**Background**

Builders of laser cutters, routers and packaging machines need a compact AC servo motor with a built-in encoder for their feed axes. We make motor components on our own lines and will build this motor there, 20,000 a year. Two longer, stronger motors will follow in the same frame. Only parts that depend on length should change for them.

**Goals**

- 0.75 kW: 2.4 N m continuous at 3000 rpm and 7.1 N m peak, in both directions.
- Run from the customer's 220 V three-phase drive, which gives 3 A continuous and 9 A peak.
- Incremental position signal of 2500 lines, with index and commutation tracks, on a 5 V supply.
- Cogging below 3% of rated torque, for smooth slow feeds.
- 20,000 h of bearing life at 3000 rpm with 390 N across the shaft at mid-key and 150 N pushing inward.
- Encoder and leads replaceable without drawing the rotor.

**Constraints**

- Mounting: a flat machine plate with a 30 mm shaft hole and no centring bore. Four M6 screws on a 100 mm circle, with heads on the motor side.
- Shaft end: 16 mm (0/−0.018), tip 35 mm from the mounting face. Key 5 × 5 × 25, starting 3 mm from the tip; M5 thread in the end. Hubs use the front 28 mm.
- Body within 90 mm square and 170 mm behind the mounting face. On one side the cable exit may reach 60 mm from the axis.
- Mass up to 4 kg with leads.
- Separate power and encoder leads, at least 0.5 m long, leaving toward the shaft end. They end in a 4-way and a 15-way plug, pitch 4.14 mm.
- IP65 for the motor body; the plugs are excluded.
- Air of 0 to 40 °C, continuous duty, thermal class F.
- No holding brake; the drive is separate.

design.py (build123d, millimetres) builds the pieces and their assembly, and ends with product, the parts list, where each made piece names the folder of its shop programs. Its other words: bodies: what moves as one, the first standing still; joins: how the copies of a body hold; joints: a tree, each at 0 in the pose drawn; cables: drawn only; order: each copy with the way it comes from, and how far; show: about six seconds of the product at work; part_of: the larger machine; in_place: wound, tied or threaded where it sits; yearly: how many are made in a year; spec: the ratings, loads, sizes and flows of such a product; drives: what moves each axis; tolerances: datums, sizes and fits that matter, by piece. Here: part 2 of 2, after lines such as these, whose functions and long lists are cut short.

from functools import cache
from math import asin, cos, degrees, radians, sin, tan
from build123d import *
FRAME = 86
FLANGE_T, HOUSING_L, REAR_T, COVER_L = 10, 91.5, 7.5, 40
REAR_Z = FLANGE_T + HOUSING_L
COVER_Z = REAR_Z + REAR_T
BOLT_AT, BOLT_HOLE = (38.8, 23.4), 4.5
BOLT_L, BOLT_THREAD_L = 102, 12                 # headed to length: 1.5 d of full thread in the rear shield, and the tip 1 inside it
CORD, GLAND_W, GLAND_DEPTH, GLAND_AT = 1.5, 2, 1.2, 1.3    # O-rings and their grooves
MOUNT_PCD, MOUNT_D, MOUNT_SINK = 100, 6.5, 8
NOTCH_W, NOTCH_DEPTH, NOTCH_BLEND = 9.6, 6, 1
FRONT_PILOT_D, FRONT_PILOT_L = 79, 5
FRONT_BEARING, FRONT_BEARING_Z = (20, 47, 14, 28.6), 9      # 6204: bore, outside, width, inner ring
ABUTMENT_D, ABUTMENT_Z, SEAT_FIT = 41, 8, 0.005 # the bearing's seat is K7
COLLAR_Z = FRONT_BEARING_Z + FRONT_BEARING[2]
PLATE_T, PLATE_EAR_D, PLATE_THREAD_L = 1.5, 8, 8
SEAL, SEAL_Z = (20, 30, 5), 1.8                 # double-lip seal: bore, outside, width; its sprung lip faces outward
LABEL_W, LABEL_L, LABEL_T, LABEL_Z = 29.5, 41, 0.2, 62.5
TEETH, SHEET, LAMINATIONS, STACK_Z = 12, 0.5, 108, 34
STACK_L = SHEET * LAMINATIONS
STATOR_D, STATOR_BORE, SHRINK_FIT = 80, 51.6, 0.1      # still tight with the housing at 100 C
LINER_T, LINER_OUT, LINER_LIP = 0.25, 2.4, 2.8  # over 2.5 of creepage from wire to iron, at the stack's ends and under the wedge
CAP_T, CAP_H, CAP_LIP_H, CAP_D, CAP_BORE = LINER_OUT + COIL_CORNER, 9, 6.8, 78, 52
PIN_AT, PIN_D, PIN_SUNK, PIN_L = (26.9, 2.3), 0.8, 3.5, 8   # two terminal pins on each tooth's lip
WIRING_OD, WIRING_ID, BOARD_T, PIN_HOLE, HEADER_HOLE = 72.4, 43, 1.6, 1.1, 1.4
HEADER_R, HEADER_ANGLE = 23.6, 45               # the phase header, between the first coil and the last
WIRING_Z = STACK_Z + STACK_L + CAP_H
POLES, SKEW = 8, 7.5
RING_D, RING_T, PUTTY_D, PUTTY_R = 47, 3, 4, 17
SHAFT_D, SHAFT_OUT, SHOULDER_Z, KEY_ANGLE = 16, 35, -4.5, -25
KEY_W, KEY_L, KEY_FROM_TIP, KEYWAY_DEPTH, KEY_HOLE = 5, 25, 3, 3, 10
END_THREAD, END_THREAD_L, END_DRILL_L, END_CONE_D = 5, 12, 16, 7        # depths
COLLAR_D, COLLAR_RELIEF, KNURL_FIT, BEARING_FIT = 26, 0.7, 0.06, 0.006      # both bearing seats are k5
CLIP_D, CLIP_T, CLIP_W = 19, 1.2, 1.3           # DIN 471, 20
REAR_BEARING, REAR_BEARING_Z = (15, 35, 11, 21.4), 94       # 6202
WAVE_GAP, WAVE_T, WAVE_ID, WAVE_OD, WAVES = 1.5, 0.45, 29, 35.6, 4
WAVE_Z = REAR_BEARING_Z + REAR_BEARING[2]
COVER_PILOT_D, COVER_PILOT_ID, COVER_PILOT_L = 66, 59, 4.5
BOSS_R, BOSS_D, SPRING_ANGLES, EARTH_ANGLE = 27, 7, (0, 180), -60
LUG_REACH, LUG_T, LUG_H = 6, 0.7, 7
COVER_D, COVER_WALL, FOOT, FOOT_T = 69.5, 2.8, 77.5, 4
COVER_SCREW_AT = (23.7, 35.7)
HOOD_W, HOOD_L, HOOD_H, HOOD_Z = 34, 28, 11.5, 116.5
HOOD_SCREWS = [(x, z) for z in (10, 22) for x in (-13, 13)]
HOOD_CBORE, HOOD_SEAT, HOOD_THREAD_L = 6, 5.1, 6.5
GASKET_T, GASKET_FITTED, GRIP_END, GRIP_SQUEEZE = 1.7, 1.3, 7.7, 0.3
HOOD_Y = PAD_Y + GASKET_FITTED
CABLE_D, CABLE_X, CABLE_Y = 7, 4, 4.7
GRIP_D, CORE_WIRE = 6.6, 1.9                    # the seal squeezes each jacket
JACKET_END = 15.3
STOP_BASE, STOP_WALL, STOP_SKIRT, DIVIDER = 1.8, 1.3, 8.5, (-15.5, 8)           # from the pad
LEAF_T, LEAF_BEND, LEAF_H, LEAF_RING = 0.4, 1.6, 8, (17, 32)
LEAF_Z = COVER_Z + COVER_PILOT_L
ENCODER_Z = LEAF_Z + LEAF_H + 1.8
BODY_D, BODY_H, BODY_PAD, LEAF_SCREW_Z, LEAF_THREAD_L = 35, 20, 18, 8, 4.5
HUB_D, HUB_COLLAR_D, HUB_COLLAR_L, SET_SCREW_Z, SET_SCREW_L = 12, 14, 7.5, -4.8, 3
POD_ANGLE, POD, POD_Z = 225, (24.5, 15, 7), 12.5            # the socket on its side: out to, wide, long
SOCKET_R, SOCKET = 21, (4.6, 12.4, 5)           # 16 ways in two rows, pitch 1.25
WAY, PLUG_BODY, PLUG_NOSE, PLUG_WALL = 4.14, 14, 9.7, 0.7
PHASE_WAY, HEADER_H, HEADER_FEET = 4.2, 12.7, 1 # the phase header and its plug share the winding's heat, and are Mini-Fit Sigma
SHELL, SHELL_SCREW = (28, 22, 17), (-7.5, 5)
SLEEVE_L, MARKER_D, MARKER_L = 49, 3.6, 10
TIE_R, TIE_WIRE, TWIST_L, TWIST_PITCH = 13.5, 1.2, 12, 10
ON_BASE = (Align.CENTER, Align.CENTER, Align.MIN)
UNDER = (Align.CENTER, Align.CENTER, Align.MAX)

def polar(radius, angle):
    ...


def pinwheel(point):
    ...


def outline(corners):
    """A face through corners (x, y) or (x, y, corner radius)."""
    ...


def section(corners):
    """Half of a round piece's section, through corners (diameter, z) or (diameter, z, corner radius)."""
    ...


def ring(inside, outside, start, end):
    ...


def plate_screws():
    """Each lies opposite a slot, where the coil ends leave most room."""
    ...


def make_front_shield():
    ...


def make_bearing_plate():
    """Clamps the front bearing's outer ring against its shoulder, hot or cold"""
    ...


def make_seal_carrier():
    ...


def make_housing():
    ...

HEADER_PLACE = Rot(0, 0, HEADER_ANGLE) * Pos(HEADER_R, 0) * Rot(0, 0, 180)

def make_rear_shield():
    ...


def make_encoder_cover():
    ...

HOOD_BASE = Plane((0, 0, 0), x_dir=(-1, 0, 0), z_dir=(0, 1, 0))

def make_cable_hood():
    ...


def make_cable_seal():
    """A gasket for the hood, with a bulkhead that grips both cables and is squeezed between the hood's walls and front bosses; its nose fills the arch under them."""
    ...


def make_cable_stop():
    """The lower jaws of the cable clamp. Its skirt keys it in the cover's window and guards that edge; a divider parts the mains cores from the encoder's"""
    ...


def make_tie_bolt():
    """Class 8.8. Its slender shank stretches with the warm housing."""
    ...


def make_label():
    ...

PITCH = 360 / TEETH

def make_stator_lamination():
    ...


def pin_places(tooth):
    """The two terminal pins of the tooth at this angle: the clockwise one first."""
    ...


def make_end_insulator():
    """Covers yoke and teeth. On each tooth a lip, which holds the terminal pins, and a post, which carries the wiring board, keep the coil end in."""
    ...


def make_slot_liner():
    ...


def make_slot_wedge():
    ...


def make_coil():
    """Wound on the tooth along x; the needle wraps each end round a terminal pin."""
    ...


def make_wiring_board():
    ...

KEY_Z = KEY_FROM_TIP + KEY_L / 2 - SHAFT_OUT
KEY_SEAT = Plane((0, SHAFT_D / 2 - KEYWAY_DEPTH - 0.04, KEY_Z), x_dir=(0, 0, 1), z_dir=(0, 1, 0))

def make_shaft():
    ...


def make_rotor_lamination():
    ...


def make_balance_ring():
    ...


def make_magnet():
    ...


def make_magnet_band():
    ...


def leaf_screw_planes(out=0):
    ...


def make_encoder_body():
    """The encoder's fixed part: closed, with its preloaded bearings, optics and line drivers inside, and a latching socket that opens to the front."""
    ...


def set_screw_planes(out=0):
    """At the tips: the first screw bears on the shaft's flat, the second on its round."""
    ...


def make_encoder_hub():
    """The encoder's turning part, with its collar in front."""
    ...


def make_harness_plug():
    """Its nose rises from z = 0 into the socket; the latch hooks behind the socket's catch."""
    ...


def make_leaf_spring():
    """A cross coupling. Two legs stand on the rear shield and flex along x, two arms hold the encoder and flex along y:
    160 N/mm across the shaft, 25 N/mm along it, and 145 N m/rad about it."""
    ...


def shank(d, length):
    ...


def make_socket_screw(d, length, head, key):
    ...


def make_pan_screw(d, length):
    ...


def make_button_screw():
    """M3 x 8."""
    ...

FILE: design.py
def make_terminal_pin():
    with BuildPart() as pin:
        Cylinder(PIN_D / 2, PIN_L, align=ON_BASE)
        chamfer(pin.edges().filter_by(GeomType.CIRCLE), 0.25)
    return pin.part


def make_set_screw():
    with BuildPart() as screw:
        revolve(shank(3, SET_SCREW_L), Axis.Z)
        with BuildSketch():
            RegularPolygon(1.5 / 2, 6, major_radius=False)
        extrude(amount=-1.2, mode=Mode.SUBTRACT)
    return screw.part


def make_nut():
    with BuildPart() as nut:
        with BuildSketch():
            RegularPolygon(4 / 2, 6, major_radius=False)
            Circle(2 / 2, mode=Mode.SUBTRACT)
        extrude(amount=1.6)
    return nut.part


def make_plain_ring(inside, outside, width):
    with BuildPart() as plain:
        revolve(ring(inside, outside, 0, width), Axis.Z)
    return plain.part


def ball_track(bearing, play=0):
    """The room that the balls run through."""
    bore, outside, width, _ = bearing
    return Pos(0, 0, width / 2) * Torus((bore + outside) / 4, 0.15 * (outside - bore) + play, mode=Mode.PRIVATE)


def make_inner_ring(bearing):
    bore, _, width, race = bearing
    with BuildPart() as inner:
        revolve(ring(bore, race, 0, width), Axis.Z)
        add(ball_track(bearing, 0.02), mode=Mode.SUBTRACT)
    return inner.part


def make_outer_ring(bearing):
    """With its balls and seals."""
    _, outside, width, race = bearing
    with BuildPart() as outer:
        revolve(ring(race + 0.6, outside, 0, width), Axis.Z)
        chamfer(outer.edges().filter_by(GeomType.CIRCLE).group_by(SortBy.RADIUS)[-1], 0.3)
        add(ball_track(bearing))
    return outer.part


def make_circlip(inside, outside, thickness, lug_r, gap):
    with BuildPart() as clip:
        with BuildSketch():
            Circle(outside / 2)
            Circle(inside / 2, mode=Mode.SUBTRACT)
            eyes = [polar(lug_r, 90 + side * degrees(asin((gap / 2 + 1.9) / lug_r))) for side in (1, -1)]
            with Locations(eyes):
                Circle(2.1)
                Circle(1, mode=Mode.SUBTRACT)
            Rectangle(gap, outside, align=(Align.CENTER, Align.MIN), mode=Mode.SUBTRACT)
        extrude(amount=thickness)
    return clip.part


def make_wave_washer():
    rise, angles = (WAVE_GAP - WAVE_T) / 2, range(5, 356, 5)
    rims = [Edge.make_spline([(*polar(d / 2, angle), rise - (rise + 0.1) * cos(WAVES * radians(angle))) for angle in angles]) for d in (WAVE_ID, WAVE_OD)]
    with BuildPart() as washer:
        add(Solid.extrude(Face.make_surface_from_curves(*rims), (0, 0, WAVE_T)))
    return washer.part


def make_lip_seal():
    bore, outside, width = SEAL
    with BuildPart() as seal:
        revolve(section([(bore + 1, 0), (outside + 0.2, 0), (outside + 0.2, width - 0.5), (outside - 0.6, width), (outside - 3, width), (outside - 3, 1.5), (bore + 3.6, 1.5),
                         (bore + 3.6, width - 0.6), (bore + 1, width - 0.6), (bore - 0.3, width - 1.5), (bore + 1, 1.5)]), Axis.Z)
    return seal.part


def make_o_ring(seat):
    with BuildPart() as o_ring:
        Torus((seat - CORD) / 2, CORD / 2)
    return o_ring.part


def make_key():
    with BuildPart() as key:
        with BuildSketch():
            SlotOverall(KEY_L, KEY_W)
        extrude(amount=KEY_W)
        chamfer(key.edges().group_by(Axis.Z)[-1] + key.edges().group_by(Axis.Z)[0], 0.2)
        with Locations((KEY_HOLE - KEY_L / 2, 0, KEY_W)):
            CounterSinkHole(3 / 2, 4.2 / 2, counter_sink_angle=90)
    return key.part


def make_earth_lug():
    """A ring terminal whose barrel is bent upright."""
    with BuildPart() as lug:
        with BuildSketch():
            Circle(2.9)
            with Locations((LUG_REACH / 2, 0)):
                SlotCenterToCenter(LUG_REACH, 3.2)
            Circle(3.2 / 2, mode=Mode.SUBTRACT)
        extrude(amount=LUG_T)
        with Locations((LUG_REACH, 0, LUG_T)):
            Cylinder(1.6, LUG_H - LUG_T, align=ON_BASE)
            Cylinder(CORE_WIRE / 2, LUG_H, align=ON_BASE, mode=Mode.SUBTRACT)
    return lug.part


def plug_size(columns, rows, pitch):
    return columns * pitch + 2 * PLUG_WALL, rows * pitch + 2 * PLUG_WALL


def sleeves(columns, rows, pitch, play=0):
    """One square for each contact; those of the last row have two corners off, as a key."""
    with BuildSketch() as squares:
        with GridLocations(pitch, pitch, columns, rows):
            Rectangle(pitch - 0.6 + play, pitch - 0.6 + play)
        chamfer(squares.vertices().group_by(Axis.Y)[-1], 0.6)
    return squares.sketch


def make_plug(columns, rows, pitch=WAY):
    """Cores enter at z = 0; each contact stands in a sleeve of its own, and a latch lies on the -y side."""
    (width, height), noses = plug_size(columns, rows, pitch), sleeves(columns, rows, pitch)
    with BuildPart() as plug:
        Box(width, height, PLUG_BODY, align=ON_BASE)
        Box(width + 2 * PLUG_WALL, height + 2 * PLUG_WALL, 1, align=ON_BASE)
        extrude(Pos(0, 0, PLUG_BODY) * noses, PLUG_NOSE, dir=(0, 0, 1))
        with Locations((0, 0, PLUG_BODY + PLUG_NOSE)):
            with GridLocations(pitch, pitch, columns, rows):
                Hole(1.3, PLUG_NOSE - 2)
        latch = [(9, 0), (11, 0), (11, 1.2), (19, 1.2), (19, 0.4), (21.5, 1.6), (21.5, 2.3), (3, 2.8), (3, 1.7), (9, 1.2)]
        extrude(Plane.ZY * outline([(z, -height / 2 - out) for z, out in latch]), 1.7, both=True)
    return plug.part


def make_phase_header():
    """Stands on the wiring board on two feet, clear of the solder joints beside it; its catch lies on the -y side."""
    (width, height), rooms, hook = plug_size(1, 3, PHASE_WAY), sleeves(1, 3, PHASE_WAY, 0.15), HEADER_H + PLUG_BODY - 18.95
    with BuildPart() as header:
        with Locations((0, 0, HEADER_FEET)):
            Box(width, height, HEADER_H - HEADER_FEET, align=ON_BASE)
        with GridLocations(0, height - 1.2, 1, 2):
            Box(width, 1.2, HEADER_FEET, align=ON_BASE)
        extrude(Pos(0, 0, HEADER_H) * rooms, PLUG_NOSE + 0.3, dir=(0, 0, -1), mode=Mode.SUBTRACT)
        extrude(Plane.ZY * outline([(z, -height / 2 - out) for z, out in ((hook, 0), (hook, 1), (hook + 0.6, 1), (hook + 3, 0))]), 1.5, both=True)
        with Locations((0, 0, -BOARD_T - 1.2)):
            with GridLocations(PHASE_WAY, PHASE_WAY, 1, 3):
                Cylinder(0.55, HEADER_H - 1, align=ON_BASE)
    return header.part


def shell_faces():
    return [Plane((0, side * SHELL[2] / 2, 0), x_dir=(-side, 0, 0), z_dir=(0, side, 0)) for side in (1, -1)]


def make_encoder_plug():
    """The cable enters at z = 0."""
    width, length, height = SHELL
    with BuildPart() as plug:
        Box(width, height, length, align=ON_BASE)
        fillet(plug.edges().filter_by(Axis.Z), 1)
        with Locations((width / 2, 0), (-width / 2, 0)):
            Box(0.8, 0.4, length, align=ON_BASE, mode=Mode.SUBTRACT)
        with Locations((0, 0, length)):
            Box(5 * WAY, 3 * WAY, length - 10, align=UNDER, mode=Mode.SUBTRACT)
        Hole(GRIP_D / 2)
        # both halves are alike: a ribbed grip, a step at the front edge, a pocket for a nut and one for a screw's head
        for face in shell_faces():
            with Locations(face):
                with Locations((0, length / 2 + 1)):
                    Box(width - 5, 4.6, 0.8, mode=Mode.SUBTRACT)
                    with GridLocations(0, 1, 1, 4):
                        Box(width - 5, 0.5, 0.4, align=UNDER)
                with Locations((0, length)):
                    Box(width - 10, 3, 1.2, mode=Mode.SUBTRACT)
                with Locations(SHELL_SCREW):
                    CounterBoreHole(2.2 / 2, 2.3, 2)
            with BuildSketch(face):
                with Locations((-SHELL_SCREW[0], SHELL_SCREW[1])):
                    RegularPolygon(3.94 / 2, 6, major_radius=False)
            extrude(amount=-2, mode=Mode.SUBTRACT)
        with Locations((0, 0, length)):
            add(make_plug(5, 3))
    return plug.part


# ---------------------------------------------------------------- places

MOTOR = Location(Plane((0, 0, FRAME / 2), x_dir=(-1, 0, 0), z_dir=(0, 1, 0)))
ROTOR = MOTOR * Rot(0, 0, KEY_ANGLE)
FORWARD = Rot(0, 180, 0)
HOOD = MOTOR * Pos(0, HOOD_Y, HOOD_Z)
ENCODER = MOTOR * Pos(0, 0, ENCODER_Z)
HUB = ROTOR * Pos(0, 0, ENCODER_Z)
SOCKET_PLACE = ENCODER * Rot(0, 0, POD_ANGLE) * Pos(SOCKET_R, 0, POD_Z)
HEADER = MOTOR * Pos(0, 0, WIRING_Z + BOARD_T) * HEADER_PLACE
PHASE_PLUG = HEADER * Pos(0, 0, HEADER_H + PLUG_BODY) * FORWARD
LUG = MOTOR * Pos(*polar(BOSS_R, EARTH_ANGLE), LEAF_Z) * Rot(0, 0, EARTH_ANGLE + 95)
SLEEVE = Location(Plane((-52, 20, 98), x_dir=(-5, 4, 0), z_dir=(4, 5, 1.4)))
POWER_PLUG = SLEEVE * Pos(0, 0, SLEEVE_L + MARKER_L + 2)
BACK_SHELL = Location(Plane((-40.5, 89, 86.5), x_dir=(-0.7, -0.25, -0.65), z_dir=(-0.2, 0.95, -0.15)))
TIE = Location(Plane((-26, 47, 101), z_dir=(0.45, 0.9, 0.1)))
TWIST = TIE * Rot(0, 0, 150) * Pos(TIE_R, 0) * Rot(0, 90, 0)
PLUG_WAYS = pinwheel((WAY / 2, WAY / 2))
SHELL_FACES = [BACK_SHELL * Location(face) for face in shell_faces()]
MID_Z = STACK_Z + STACK_L / 2


def station(z, base=MOTOR):
    return base * Pos(0, 0, z)


def row_of(z):
    """A place on the rotor at station z: the rear half is turned against the front half."""
    return station(z, ROTOR) * Rot(0, 0, SKEW / 2 if z >= MID_Z else -SKEW / 2)


def sheet_of(z):
    """The place of the rotor lamination that begins at station z: those of the front pack lie face down."""
    return station(z, ROTOR) if z >= MID_Z else station(z + SHEET, ROTOR) * FORWARD


def coil_angle(k):
    return HEADER_ANGLE + PITCH * (k + 0.5)


if __name__ == "__main__":
    stator_lamination, rotor_lamination, magnet = make_stator_lamination(), make_rotor_lamination(), make_magnet()
    insulator, liner, coil, balance_ring = make_end_insulator(), make_slot_liner(), make_coil(), make_balance_ring()
    tie_bolt, cover_screw, set_screw = make_tie_bolt(), make_socket_screw(3, 10, 5.5, 2.5), make_set_screw()
    hood_screw, spring_screw, leaf_screw, plate_screw = make_pan_screw(3, 12), make_pan_screw(3, 6), make_pan_screw(2.5, 4), make_button_screw()
    shell_screw, shell_nut, marker = make_pan_screw(2, 16), make_nut(), make_plain_ring(CORE_WIRE, MARKER_D, MARKER_L)
    wedge, terminal_pin = make_slot_wedge(), make_terminal_pin()
    sheets, gland = [STACK_Z + SHEET * k for k in range(LAMINATIONS)], GLAND_AT + GLAND_W / 2
    slot_places = [station(STACK_Z - LINER_OUT) * Rot(0, 0, PITCH * (k + 0.5)) for k in range(TEETH)]
    assembly = Compound(children=[
        MOTOR * make_front_shield(),  # Front shield-1
        station(FLANGE_T) * make_housing(),  # Housing-1
        station(REAR_Z) * make_rear_shield(),  # Rear shield-1
        station(COVER_Z) * make_encoder_cover(),  # Encoder cover-1
        HOOD * make_cable_hood(),  # Cable hood-1
        HOOD * make_cable_seal(),  # Cable seal-1
        MOTOR * Pos(0, FRAME / 2, LABEL_Z) * Location(HOOD_BASE) * make_label(),  # Label-1
        *[MOTOR * Pos(x, y, NOTCH_DEPTH) * FORWARD * tie_bolt for x, y in pinwheel(BOLT_AT)],  # Tie bolt
        *[MOTOR * Pos(x, y, COVER_Z + FOOT_T) * cover_screw for x, y in pinwheel(COVER_SCREW_AT)],  # Cover screw
        *[HOOD * Location(HOOD_BASE) * Pos(x, z, HOOD_SEAT) * hood_screw for x, z in HOOD_SCREWS],  # Hood screw
        station(FLANGE_T + gland) * make_o_ring(FRONT_PILOT_D),  # Front O-ring-1
        station(REAR_Z - gland) * make_o_ring(STATOR_D),  # Rear O-ring-1
        station(COVER_Z + gland) * make_o_ring(COVER_PILOT_D),  # Cover O-ring-1
        MOTOR * make_seal_carrier(),  # Seal carrier-1
        station(SEAL_Z + SEAL[2]) * FORWARD * make_lip_seal(),  # Shaft seal-1
        *[station(z) * stator_lamination for z in sheets],  # Stator lamination
        *[place * insulator for place in (station(STACK_Z) * FORWARD, station(STACK_Z + STACK_L))],  # End insulator
        *[place * liner for place in slot_places],  # Slot liner
        *[place * wedge for place in slot_places],  # Slot wedge
        *[station(MID_Z) * Rot(0, 0, coil_angle(k)) * coil for k in range(TEETH)],  # Coil
        *[MOTOR * Pos(x, y, STACK_Z + STACK_L + CAP_LIP_H - PIN_SUNK) * terminal_pin for k in range(TEETH) for x, y in pin_places(coil_angle(k))],  # Terminal pin
        station(WIRING_Z) * make_wiring_board(),  # Wiring board-1
        HEADER * make_phase_header(),  # Phase header-1
        PHASE_PLUG * make_plug(1, 3, PHASE_WAY),  # Phase plug-1
        ROTOR * make_shaft(),  # Shaft-1
        ROTOR * Location(KEY_SEAT) * make_key(),  # Key-1
        *[sheet_of(z) * rotor_lamination for z in sheets],  # Rotor lamination
        *[row_of(z) * balance_ring for z in (STACK_Z - RING_T, STACK_Z + STACK_L)],  # Balance ring
        *[row_of(z) * Rot(0, 0, 360 * k / POLES) * magnet for z in (STACK_Z, MID_Z) for k in range(POLES)],  # Magnet
        station(STACK_Z, ROTOR) * make_magnet_band(),  # Magnet band-1
        station(FRONT_BEARING_Z) * make_inner_ring(FRONT_BEARING),  # Front bearing inner-1
        station(FRONT_BEARING_Z) * make_outer_ring(FRONT_BEARING),  # Front bearing outer-1
        station(COLLAR_Z) * make_bearing_plate(),  # Bearing plate-1
        *[MOTOR * Pos(x, y, COLLAR_Z + PLATE_T) * plate_screw for x, y in plate_screws()],  # Plate screw
        station(FRONT_BEARING_Z - CLIP_T, ROTOR) * make_circlip(CLIP_D, CLIP_D + 5, CLIP_T, 11.7, 2),  # Shaft circlip-1
        station(REAR_BEARING_Z) * make_inner_ring(REAR_BEARING),  # Rear bearing inner-1
        station(REAR_BEARING_Z) * make_outer_ring(REAR_BEARING),  # Rear bearing outer-1
        station(WAVE_Z) * make_wave_washer(),  # Wave washer-1
        LUG * make_earth_lug(),  # Earth lug-1
        station(LUG_T, LUG) * make_plain_ring(3.2, 6, 0.4),  # Earth washer-1
        station(LUG_T + 0.4, LUG) * spring_screw,  # Earth screw-1
        station(LEAF_Z) * make_leaf_spring(),  # Leaf spring-1
        *[MOTOR * Pos(*polar(BOSS_R, angle), LEAF_Z + LEAF_T) * spring_screw for angle in SPRING_ANGLES],  # Spring screw
        *[ENCODER * Location(plane) * leaf_screw for plane in leaf_screw_planes(LEAF_T)],  # Leaf screw
        ENCODER * make_encoder_body(),  # Encoder body-1
        HUB * make_encoder_hub(),  # Encoder hub-1
        *[HUB * Location(plane) * set_screw for plane in set_screw_planes(SET_SCREW_L)],  # Set screw
        SOCKET_PLACE * make_harness_plug(),  # Harness plug-1
        HOOD * make_cable_stop(),  # Cable stop-1
        *[POWER_PLUG * Pos(x, y, -MARKER_L - 1) * marker for x, y in PLUG_WAYS],  # Marker
        POWER_PLUG * make_plug(2, 2),  # Power plug-1
        BACK_SHELL * make_encoder_plug(),  # Encoder plug-1
        *[face * Pos(*SHELL_SCREW, -2) * shell_screw for face in SHELL_FACES],  # Shell screw
        *[face * Pos(-SHELL_SCREW[0], SHELL_SCREW[1], -2) * shell_nut for face in SHELL_FACES],  # Shell nut
    ])


# ---------------------------------------------------------------- the product

def spot(x, y, z, place=MOTOR):
    return [round(v, 3) for v in (place * Pos(x, y, z)).position]


def way(x, y, z, place=MOTOR):
    return [round(v, 4) for v in (place * Pos(Vector(x, y, z).normalized())).position - place.position]


def stop(point, heading, place=MOTOR):
    return ["frame", spot(*point, place), way(*heading, place)]


def coiled(start, points, end):
    """A cable's stops through the bundle, each headed from the one before to the one after."""
    line = [Vector(*p) for p in (start[1], *points, end[1])]
    return [start, *(stop(b, (b - a).normalized() + (c - b).normalized(), Location()) for a, b, c in zip(line, line[1:], line[2:])), end]


def copies(name, count, first=1):
    return [f"{name}-{k}" for k in range(first, first + count)]


def put(names, heading, travel, place=MOTOR):
    return {"put": [names] if isinstance(names, str) else names, "from": way(*heading, place), "travel": travel}


def group(name, *steps):
    return {"group": name, "steps": list(steps)}


def thread(d, pitch, start, end, male=False):
    return {"male": male, "d": d, "pitch": pitch, "from": list(start), "to": list(end)}


def seat_limits(d, drawn, z, lower, upper):
    """A seat of nominal diameter d at station z, with its deviation as drawn and those of ISO 286."""
    return {"at": [-(d + drawn) / 2, 0, z], "size": [round(lower - drawn, 3), round(upper - drawn, 3)]}


def made(folder, material, finish, **more):
    return {"folder": folder, "material": material, "finish": finish, **more}


def bought(name, material, finish, grams, **more):
    return {"bought": name, "material": material, "finish": finish, "grams": grams, **more}


FRONT, BACK, ABOVE, BELOW = (0, 0, -1), (0, 0, 1), (0, 1, 0), (0, -1, 0)
STATOR_SHEETS, ROTOR_SHEETS = copies("Stator lamination", LAMINATIONS), copies("Rotor lamination", LAMINATIONS)
PACKS = {"front pack": ROTOR_SHEETS[LAMINATIONS // 2 - 1::-1], "rear pack": ROTOR_SHEETS[LAMINATIONS // 2:]}     # each from the middle outward
COILS, LINERS, WEDGES, MAGNETS = copies("Coil", TEETH), copies("Slot liner", TEETH), copies("Slot wedge", TEETH), copies("Magnet", 2 * POLES)
PINS = copies("Terminal pin", 2 * TEETH)
FRONT_BEARING_UNIT, REAR_BEARING_UNIT = "deep groove ball bearing 6204-2RS C3, 20x47x14", "deep groove ball bearing 6202-2RS C3, 15x35x11"
ENCODER_UNIT = "hollow-shaft encoder 35 x 8, incremental, 2500 lines with index and 8-pole U V W tracks, RS-422 outputs, 200 kHz, 5 V 1 W, 105 C"

# The two leads as they are coiled under their tie
POWER_COIL = [(-4, 108, 90), (-9, 92, 96), (-13, 73, 98), (-19, 59, 94), (-32, 50, 90), (-42, 36, 82), (-52, 23, 78), (-59, 10, 77), (-58, 0, 84), (-47, 1, 96),
              (-40, 18, 99), (-30, 35, 99), (-23, 57, 100), (-21, 83, 95), (-20, 104, 92), (-14, 115, 98), (-6, 115, 108), (4, 104, 119), (6, 88, 124), (1, 69, 122),
              (-9, 54, 114), (-17, 43, 106), (-25, 30, 97), (-38, 19, 84), (-51, 8, 76), (-59, -4, 76), (-62, -11, 87), (-59, -6, 97)]
SIGNAL_COIL = [(4, 105, 92), (3, 87, 99), (-3, 71, 102), (-12, 58, 100), (-23, 46, 93), (-46, 34, 89), (-63, 28, 73), (-72, 16, 73), (-72, 10, 86), (-63, 18, 96),
               (-51, 34, 94), (-34, 49, 98), (-28, 68, 101), (-26, 85, 107), (-21, 98, 112), (-11, 105, 112), (0, 103, 111), (7, 94, 109), (7, 79, 107), (-1, 60, 104),
               (-17, 44, 98), (-32, 31, 88), (-48, 21, 72), (-66, 9, 70), (-71, -3, 77), (-71, -8, 88), (-67, -3, 99), (-60, 12, 104), (-52, 32, 104), (-40, 50, 102),
               (-37, 70, 93)]


def jacket(x, points, *ends):
    inside, outside = (stop((x, CABLE_Y, z), FRONT, HOOD) for z in (JACKET_END, 0))
    return {"d": CABLE_D, "finish": "black rubber", "through": [inside, *coiled(outside, points, ends[0]), *ends[1:]]}


def wire(colour, d, *stops):
    return {"d": d, "finish": f"{colour} plastic", "through": list(stops)}


def beside(radius, angle, z, round_by, along=0):
    """A stop between encoder and cover, headed so much round the encoder and so much along it."""
    return stop((*polar(radius, angle), z), (*polar(round_by, angle + 90), along))


def into_cover(x, y, z):
    """Out of a jacket at (x, y), and down through the cable stop at z."""
    return stop((x, CABLE_Y + y, JACKET_END - 0.5), BACK, HOOD), *(stop((x, -down, z), BELOW, HOOD) for down in (3, GASKET_FITTED + STOP_SKIRT - 0.5))


def phase(way_y, colour, radius, x, upper):
    """A core runs in a loop, which lets the cover come off, to the phase plug."""
    near, far, foot = 132.5, 145, HEADER_ANGLE - degrees(way_y / HEADER_R)
    return wire(colour, CORE_WIRE, *into_cover(x, *((1.05, 23.1) if upper else (-1.05, 21))), beside(radius - 0.6, 56, 141.8 if upper else 140, -1, 0.4), beside(radius, 0, far, -1),
                beside(radius, -degrees((far - near) / 2 / radius), (far + near) / 2, 0, -1), beside(radius, 0, near, 1),
                beside((4 * radius + HEADER_R) / 5 - 0.4, foot - 16.5, near, 1), stop((0, way_y, 0), BACK, PHASE_PLUG))


def encoder_core(colour, d, x, y, z, out, in_plug):
    """A loop on the other side, long enough to lay the cover aside: it passes outside the encoder's socket, and turns back into the harness plug."""
    near, far, back_at = 122.5 + out, 141.5 - out, 251
    return wire(colour, d, *into_cover(x, y, z), beside(25 + out, 124, far - 0.7, 1, 0.1), beside(28.8, 188, far, 1), beside(28.8, back_at, far, 1),
                beside(26.5, back_at + degrees((far - near) / 2 / 26.5), (far + near) / 2, 0, -1), beside(23, back_at, near, -1), stop((0, in_plug, -4), BACK, SOCKET_PLACE))


def twisted_end(start):
    rise = TWIST_PITCH / radians(360)
    return wire("black", TIE_WIRE, *(stop((*polar(TIE_WIRE / 2, angle), z), (*polar(TIE_WIRE / 2, angle + 90), rise), TWIST)
                                     for z in range(0, TWIST_L + 1, 2) for angle in [start + degrees(z / rise)]))


ENCODER_CABLE = jacket(-CABLE_X, SIGNAL_COIL, stop((0, 0, 0), BACK, BACK_SHELL), stop((0, 0, SHELL[1] + 1), BACK, BACK_SHELL))

product = {
    "name": "AC servo motor 90ST-M02430",
    "yearly": 20000,
    "part_of": "machine axis with its servo drive",
    "pieces": {
        # The front shield is painted black all over, and only its mounting face is turned bright
        "Front shield": made("front_shield", "aluminium A380", "aluminium", inside="black paint"),
        "Housing": made("housing", "aluminium 6063-T6", "black paint"),
        "Rear shield": made("rear_shield", "aluminium A380", "black paint", threads=[
            *(thread(4, 0.7, (*p, 0), (*p, REAR_T)) for p in pinwheel(BOLT_AT)), *(thread(3, 0.5, (*p, REAR_T), (*p, 0)) for p in pinwheel(COVER_SCREW_AT))]),
        "Encoder cover": made("encoder_cover", "aluminium A380", "black paint"),

        "Cable hood": made("cable_hood", "PA6-GF30 V0", "black plastic"),
        "Cable seal": made("cable_seal", "rubber NBR", "black rubber"),
        "Cable stop": made("cable_stop", "PA6-GF30 V0", "black plastic"),
        "Seal carrier": made("seal_carrier", "aluminium 6061-T6", "aluminium"),
        "Bearing plate": made("bearing_plate", "galvanised steel DX51D", "zinc steel"),
        "Tie bolt": made("tie_bolt", "bolt steel 23MnB4", "zinc steel", threads=[thread(4, 0.7, (0, 0, -BOLT_L), (0, 0, BOLT_THREAD_L - BOLT_L), male=True)]),
        "Label": made("label", "PET", "#dcdcdc plastic"),
        "Stator lamination": made("stator_lamination", "electrical steel M400-50A", "steel"),
        "End insulator": made("end_insulator", "PBT-GF30 V0", "#e6dcc0 plastic"),
        "Slot liner": made("slot_liner", "PET", "white plastic"),         # a class F laminate of PET film and fleece
        "Slot wedge": made("slot_wedge", "PBT-GF30 V0", "#e6dcc0 plastic"),
        "Wiring board": made("wiring_board", "FR4", "green plastic"),
        "Shaft": made("shaft", "steel C45", "steel"),
        "Rotor lamination": made("rotor_lamination", "electrical steel M400-50A", "steel"),
        "Balance ring": made("balance_ring", "brass C260", "brass"),
        "Leaf spring": made("leaf_spring", "stainless spring steel 301", "stainless steel"),
        "Coil": bought("enamelled copper wire 0.6, class 180, coil of 47 turns, 0.42 ohm, 3 A", "copper", "copper", 17.4),       # the wire is bought, and wound here
        "Magnet": bought("NdFeB arc magnet N38SH, 42 degrees x 27, nickel plated", "NdFeB", "nickel", 9.3),
        "Magnet band": bought("glass fibre banding tape with epoxy, class F", "glass fibre", "#c9b36a plastic", 5),
        "Key": bought("parallel key DIN 6885 A 5x5x25 with an M3 jacking hole", "steel", "steel", 4.5),
        "Cover screw": {"bought": "ISO4762 M3x10", "finish": "zinc steel"},
        "Hood screw": {"bought": "ISO7045 M3x12"},
        "Spring screw": {"bought": "ISO7045 M3x6"},
        "Earth screw": {"bought": "ISO7045 M3x6"},
        "Leaf screw": {"bought": "ISO7045 M2.5x4"},
        "Plate screw": {"bought": "ISO7380 M3x8"},
        "Shell screw": {"bought": "ISO7045 M2x16"},
        "Shell nut": {"bought": "ISO4032 M2"},
        "Set screw": {"bought": "ISO4026 M3x3"},
        "Front bearing inner": bought(FRONT_BEARING_UNIT, "bearing steel 100Cr6", "steel", 28),
        "Front bearing outer": bought(FRONT_BEARING_UNIT, "bearing steel 100Cr6", "steel", 78),
        "Rear bearing inner": bought(REAR_BEARING_UNIT, "bearing steel 100Cr6", "steel", 12),
        "Rear bearing outer": bought(REAR_BEARING_UNIT, "bearing steel 100Cr6", "steel", 33),
        "Shaft circlip": bought("circlip DIN 471 20x1.2", "spring steel", "blackened steel", 1.3, flexible=True),
        "Wave washer": bought("split wave spring washer 29x35.6x0.45 for a 6202 bearing, 4 waves, free height 2.6, 160 N at 1.5", "spring steel", "blackened steel", 1, flexible=True),
        "Shaft seal": bought("radial shaft seal TC 20x30x5 NBR", "rubber NBR", "black rubber", 3.5),
        "Front O-ring": {"bought": "ORING 76x1.5"},
        "Rear O-ring": {"bought": "ORING 77x1.5"},
        "Cover O-ring": {"bought": "ORING 63x1.5"},
        "Terminal pin": bought("coil former terminal pin 0.8 x 8, tinned", "phosphor bronze", "tin", 0.04),
        "Earth lug": bought("earth ring terminal M3 for 0.75 mm2, upright barrel", "copper", "tin", 0.5),
        "Marker": bought("PVC marker sleeve 3.6 x 10", "PVC", "white plastic", 0.1),
        "Earth washer": bought("toothed lock washer DIN 6797 A 3.2", "steel", "zinc steel", 0.06),
        "Encoder body": bought(ENCODER_UNIT, "aluminium", "dark grey paint", 45, threads=[
            thread(2.5, 0.45, plane.origin, plane.offset(-LEAF_THREAD_L).origin) for plane in leaf_screw_planes()]),
        "Encoder hub": bought(ENCODER_UNIT, "brass", "brass", 18, threads=[
            thread(3, 0.5, plane.z_dir * HUB_COLLAR_D / 2 + (0, 0, SET_SCREW_Z), plane.origin) for plane in set_screw_planes()]),
        "Harness plug": bought("keyed latching plug Micro-Lock Plus 1.25, 16 ways for cores of 0.8 to 1.0, 50 V 1.5 A, 105 C", "PBT", "white plastic", 0.5),
        "Phase header": bought("board socket Mini-Fit Sigma 4.2, 3 ways, upright, gold contacts, 600 V 9 A, 125 C", "PA6", "#efe8d0 plastic", 1.5),
        "Phase plug": bought("keyed latching plug Mini-Fit Sigma 4.2, 3 ways, gold contacts, 600 V 9 A, 125 C", "PA6", "white plastic", 2),
        "Power plug": bought("power plug Mini-Universal MATE-N-LOK, 4 ways, 600 V 9.5 A", "PA6", "black plastic", 3),
        "Encoder plug": bought("encoder plug Mini-Universal MATE-N-LOK, 15 ways, with back shell and cable clamp", "PA6", "black plastic", 17),
    },
    "tolerances": {
        "Shaft": {"features": [seat_limits(FRONT_BEARING[0], BEARING_FIT, FRONT_BEARING_Z + FRONT_BEARING[2] / 2, 0.002, 0.011),           # 20 k5
                               seat_limits(REAR_BEARING[0], BEARING_FIT, REAR_BEARING_Z + REAR_BEARING[2] / 2, 0.001, 0.009)]},            # 15 k5
        "Front shield": {"features": [seat_limits(FRONT_BEARING[1], -SEAT_FIT, FRONT_BEARING_Z + FRONT_BEARING[2] / 2, -0.018, 0.007)]},   # 47 K7
    },
    "bodies": {
        "frame": ["Front shield-1"],
        "rotor": ["Shaft-1", "Key-1", *ROTOR_SHEETS, *copies("Balance ring", 2), *MAGNETS, "Magnet band-1", "Front bearing inner-1", "Rear bearing inner-1",
                  "Shaft circlip-1", "Encoder hub-1", *copies("Set screw", 2)],
    },
    "joins": [
        *([a, b, "weld"] for a, b in zip(STATOR_SHEETS, STATOR_SHEETS[1:])),
        *([sheet, "Housing-1", "press"] for sheet in STATOR_SHEETS),        # shrunk in, and locked with retaining compound
        *([coil, insulator, "glue"] for coil in COILS for insulator in copies("End insulator", 2)),      # impregnating varnish
        *([wedge, liner, "glue"] for wedge, liner in zip(WEDGES, LINERS)),
        *([pin, other, how] for k, pin in enumerate(PINS) for other, how in (("End insulator-2", "glue"), (COILS[k // 2], "solder"), ("Wiring board-1", "solder"))),
        ["Phase header-1", "Wiring board-1", "solder"], ["Phase plug-1", "Phase header-1", "snap"],
        *([a, b, "press"] for pack in PACKS.values() for a, b in zip(pack, pack[1:])),       # the interlocks
        *([piece, "Shaft-1", "press"] for piece in (*ROTOR_SHEETS, *copies("Balance ring", 2), "Key-1", "Front bearing inner-1", "Rear bearing inner-1")),
        *([magnet, ROTOR_SHEETS[LAMINATIONS // 4 + k // POLES * LAMINATIONS // 2], "glue"] for k, magnet in enumerate(MAGNETS)),
        *(["Magnet band-1", magnet, "glue"] for magnet in MAGNETS),
        ["Balance ring-1", ROTOR_SHEETS[0], "glue"], ["Balance ring-2", ROTOR_SHEETS[-1], "glue"],      # with the magnets' epoxy
        ["Front bearing outer-1", "Front shield-1", "press"], ["Shaft circlip-1", "Shaft-1", "snap"], ["Wave washer-1", "Rear shield-1", "snap"],
        ["Seal carrier-1", "Front shield-1", "press"], ["Shaft seal-1", "Seal carrier-1", "press"], ["Label-1", "Housing-1", "glue"],
        ["Harness plug-1", "Encoder body-1", "snap"],
        *([nut, "Encoder plug-1", "press"] for nut in copies("Shell nut", 2)),
    ],
    "joints": [{"name": "shaft", "type": "hinge", "on": "frame", "moves": "rotor", "at": spot(0, 0, FRONT_BEARING_Z), "axis": way(*BACK)}],
    "drives": [{"joint": "shaft", "by": ["Coil-1", "Magnet-1"], "rated": 2.4, "peak": 7.1, "speed": 18000, "brake": False}],
    # Supply, both from the servo drive in its cabinet, which holds the fuses and the current limit; the stop circuit is the machine's, and opens the drive's contactor.
    #   220 V three-phase PWM, 3 A rated, 9 A peak: power plug, 4 x 0.75 mm2 rated 125 C, phase plug and header, wiring board, twelve coils in star. Earth goes to its own screw, on a bare boss of the rear shield.
    #   5 V, 0.2 A: encoder plug, screened cable, harness plug, encoder. A, B, Z, U, V and W return as RS-422 pairs in the same cable.
    # The cable stop's divider parts the two rails, and their cores run round opposite sides of the encoder.
    "cables": [
        jacket(CABLE_X, POWER_COIL, stop((0, 0, 0), BACK, SLEEVE), stop((0, 0, SLEEVE_L), BACK, SLEEVE)),
        ENCODER_CABLE,
        phase(-PHASE_WAY, "red", 26.5, CABLE_X + 1.05, True), phase(0, "yellow", 24, CABLE_X - 1.05, True), phase(PHASE_WAY, "blue", 21, CABLE_X - 1.05, False),
        # the earth core runs unspliced to its lug on the rear shield; its loop has more slack than the phases', so that it is the last to go taut
        wire("green", CORE_WIRE, *into_cover(CABLE_X + 1.05, -1.05, 21), beside(25.5, 60, 135.5, -1, -0.6), beside(30.5, 30, 136, -1),
             beside(30.3, -22, 140, -1, 0.2), beside(30.3, -78, 143, -1), beside(30.3, -93, 135, 0, -1), beside(29, -78, 127, 1), beside(28.3, -61, 127, 1),
             stop((LUG_REACH, 0, LUG_H), FRONT, LUG), stop((LUG_REACH, 0, LUG_T + 1), FRONT, LUG)),
        # 5 V, 0 V, and the six pairs in their screen as one bundle
        encoder_core("red", 1, -CABLE_X - 1.7, -1.2, 20.2, 3.4, 4), encoder_core("black", 1, -CABLE_X - 1.9, 0, 21.4, 2.2, 2.6), encoder_core("grey", 2.8, 0.7 - CABLE_X, 0.4, 22.5, 0, -1.5),
        # the power cable's four cores, from the jacket through their markers into the plug
        *(wire(colour, CORE_WIRE, stop((0.7 * x, 0.7 * y, SLEEVE_L - 2), BACK, SLEEVE), stop((x, y, -MARKER_L + 1), BACK, POWER_PLUG), stop((x, y, 0.5), BACK, POWER_PLUG))
          for colour, (x, y) in zip(("red", "yellow", "blue", "green"), PLUG_WAYS)),
        {"d": CABLE_D + 1.6, "finish": "#262626 rubber", "through": [stop((0, 0, z), BACK, SLEEVE) for z in (0, SLEEVE_L)]},
        {"d": CABLE_D + 0.8, "finish": "#262626 rubber", "through": ENCODER_CABLE["through"][-3:-1]},
        wire("black", TIE_WIRE, *(stop((*polar(TIE_R, angle), angle / 360), (*polar(1, angle + 90), 0), TIE) for angle in range(0, 406, 45))), twisted_end(0), twisted_end(180),
    ],
    "order": [
        {"put": ["Housing-1"]},
        group("stator", {"put": STATOR_SHEETS[:1]}, *(put(sheet, BACK, 2) for sheet in STATOR_SHEETS[1:]),
              put(LINERS, BACK, 62), put("End insulator-1", FRONT, 10), put("End insulator-2", BACK, 10), put(PINS, BACK, 10),       # bonded: a press fit would split the thin lips
              {"put": COILS, "in_place": "wound"}, put(WEDGES, FRONT, 70),
              group("board", {"put": ["Wiring board-1"]}, put("Phase header-1", BACK, 5)), put("@board", BACK, 10)),
        put("@stator", BACK, 85),                       # into the warmed housing, clocked within 1 degree by a fixture in the weld grooves
        # The die interlocks each pack, and each is pressed on once, with its tabs in the keyway
        *(group(name, {"put": pack[:1]}, *(put(sheet, side, 2) for sheet in pack[1:])) for (name, pack), side in zip(PACKS.items(), (FRONT, BACK))),
        group("rotor", {"put": ["Shaft-1"]}, put("Balance ring-1", BACK, 115), put("@front pack", BACK, 110), put("@rear pack", BACK, 85),
              *(put(magnet, (*polar(1, 360 * k / POLES), 0), 10, row_of(STACK_Z + k // POLES * STACK_L / 2)) for k, magnet in enumerate(MAGNETS)),
              put("Balance ring-2", BACK, 55), {"put": ["Magnet band-1"], "in_place": "wound"},
              put(["Rear bearing inner-1", "Rear bearing outer-1"], BACK, 50),
              group("front shield", {"put": ["Front shield-1"]}, put(["Front bearing inner-1", "Front bearing outer-1"], BACK, 20),
                    put("Bearing plate-1", BACK, 6), put(copies("Plate screw", 4), BACK, 10), put("Front O-ring-1", BACK, 20)),
              put("@front shield", FRONT, 65),          # pressed by a sleeve on the inner ring, through the seal carrier's empty seat
              put("Shaft circlip-1", FRONT, 45)),
        put("@rotor", FRONT, 135),
        group("rear shield", {"put": ["Rear shield-1"]}, put("Wave washer-1", FRONT, 20), put("Rear O-ring-1", FRONT, 15), put("Cover O-ring-1", BACK, 10)),
        put("@rear shield", BACK, 50),                  # its window passes over the phase header
        put(copies("Tie bolt", 4), FRONT, 110),         # 1.8 N m
        group("seal", {"put": ["Seal carrier-1"]}, put("Shaft seal-1", BACK, 8)),
        put("@seal", FRONT, 45),
        group("encoder", {"put": ["Encoder body-1", "Encoder hub-1"]}, put("Leaf spring-1", FRONT, 20), put("Leaf screw-1", ABOVE, 6), put("Leaf screw-2", BELOW, 6)),
        put("@encoder", BACK, 32),
        put("Set screw-1", ABOVE, 8, HUB), put("Set screw-2", (1, 0, 0), 8, HUB),
        # Phasing: keyway and flat have set the tracks to the magnets within 3 degrees. A test lead on the header holds the rotor with 3 A DC from U to V and W,
        # the encoder is turned in its slots to the edge of track U, and the spring screws lock it there.
        put(copies("Spring screw", 2), BACK, 35),
        # Both cables are threaded through seal and cable stop, and clamped by the hood's screws, before their contacts go into the inner plugs
        group("cover", {"put": ["Encoder cover-1"]}, put("Cable stop-1", ABOVE, 25), put("Cable seal-1", ABOVE, 12), put("Cable hood-1", ABOVE, 15), put(copies("Hood screw", 4), ABOVE, 20)),
        put("Earth lug-1", BACK, 30), put("Earth washer-1", BACK, 30), put("Earth screw-1", BACK, 35),
        put("Phase plug-1", BACK, 30), put("Harness plug-1", FRONT, 6),
        put("@cover", BACK, 40), put(copies("Cover screw", 4), BACK, 45),
        put("Key-1", ABOVE, 8, ROTOR), put("Label-1", ABOVE, 3),
        put(copies("Marker", 4), BACK, 12, POWER_PLUG), put("Power plug-1", BACK, 20, POWER_PLUG),
        group("encoder plug", {"put": ["Encoder plug-1"]}, *(put(f"Shell {kind}-{k}", BACK, 17, face) for kind in ("nut", "screw") for k, face in enumerate(SHELL_FACES, 1))),
        put("@encoder plug", ABOVE, 30, BACK_SHELL),
    ],
    "show": [{"move": {"shaft": 90}, "seconds": 0.8}, {"move": {"shaft": 180}, "seconds": 0.8}, {"move": {"shaft": -180}, "seconds": 1.4},
             {"move": {"shaft": 1080}, "seconds": 2.5, "steady": True}, {"move": {"shaft": 1440}, "seconds": 1}],
    "spec": {"grams": 3400, "volts": 220, "watts": 750, "ip": 65, "mates": [["Front shield-1", f"PCD {MOUNT_PCD}"], ["Shaft-1", f"M{END_THREAD}"]],
             "loads": [{"joint": "shaft", "newton_metres": 7.1}, {"on": "Shaft-1", "newtons": 390, "way": [0, 0, -1], "at": spot(0, 0, KEY_Z)},
                       {"on": "Shaft-1", "newtons": 150, "way": way(*BACK), "at": spot(0, 0, -SHAFT_OUT)}]},
}
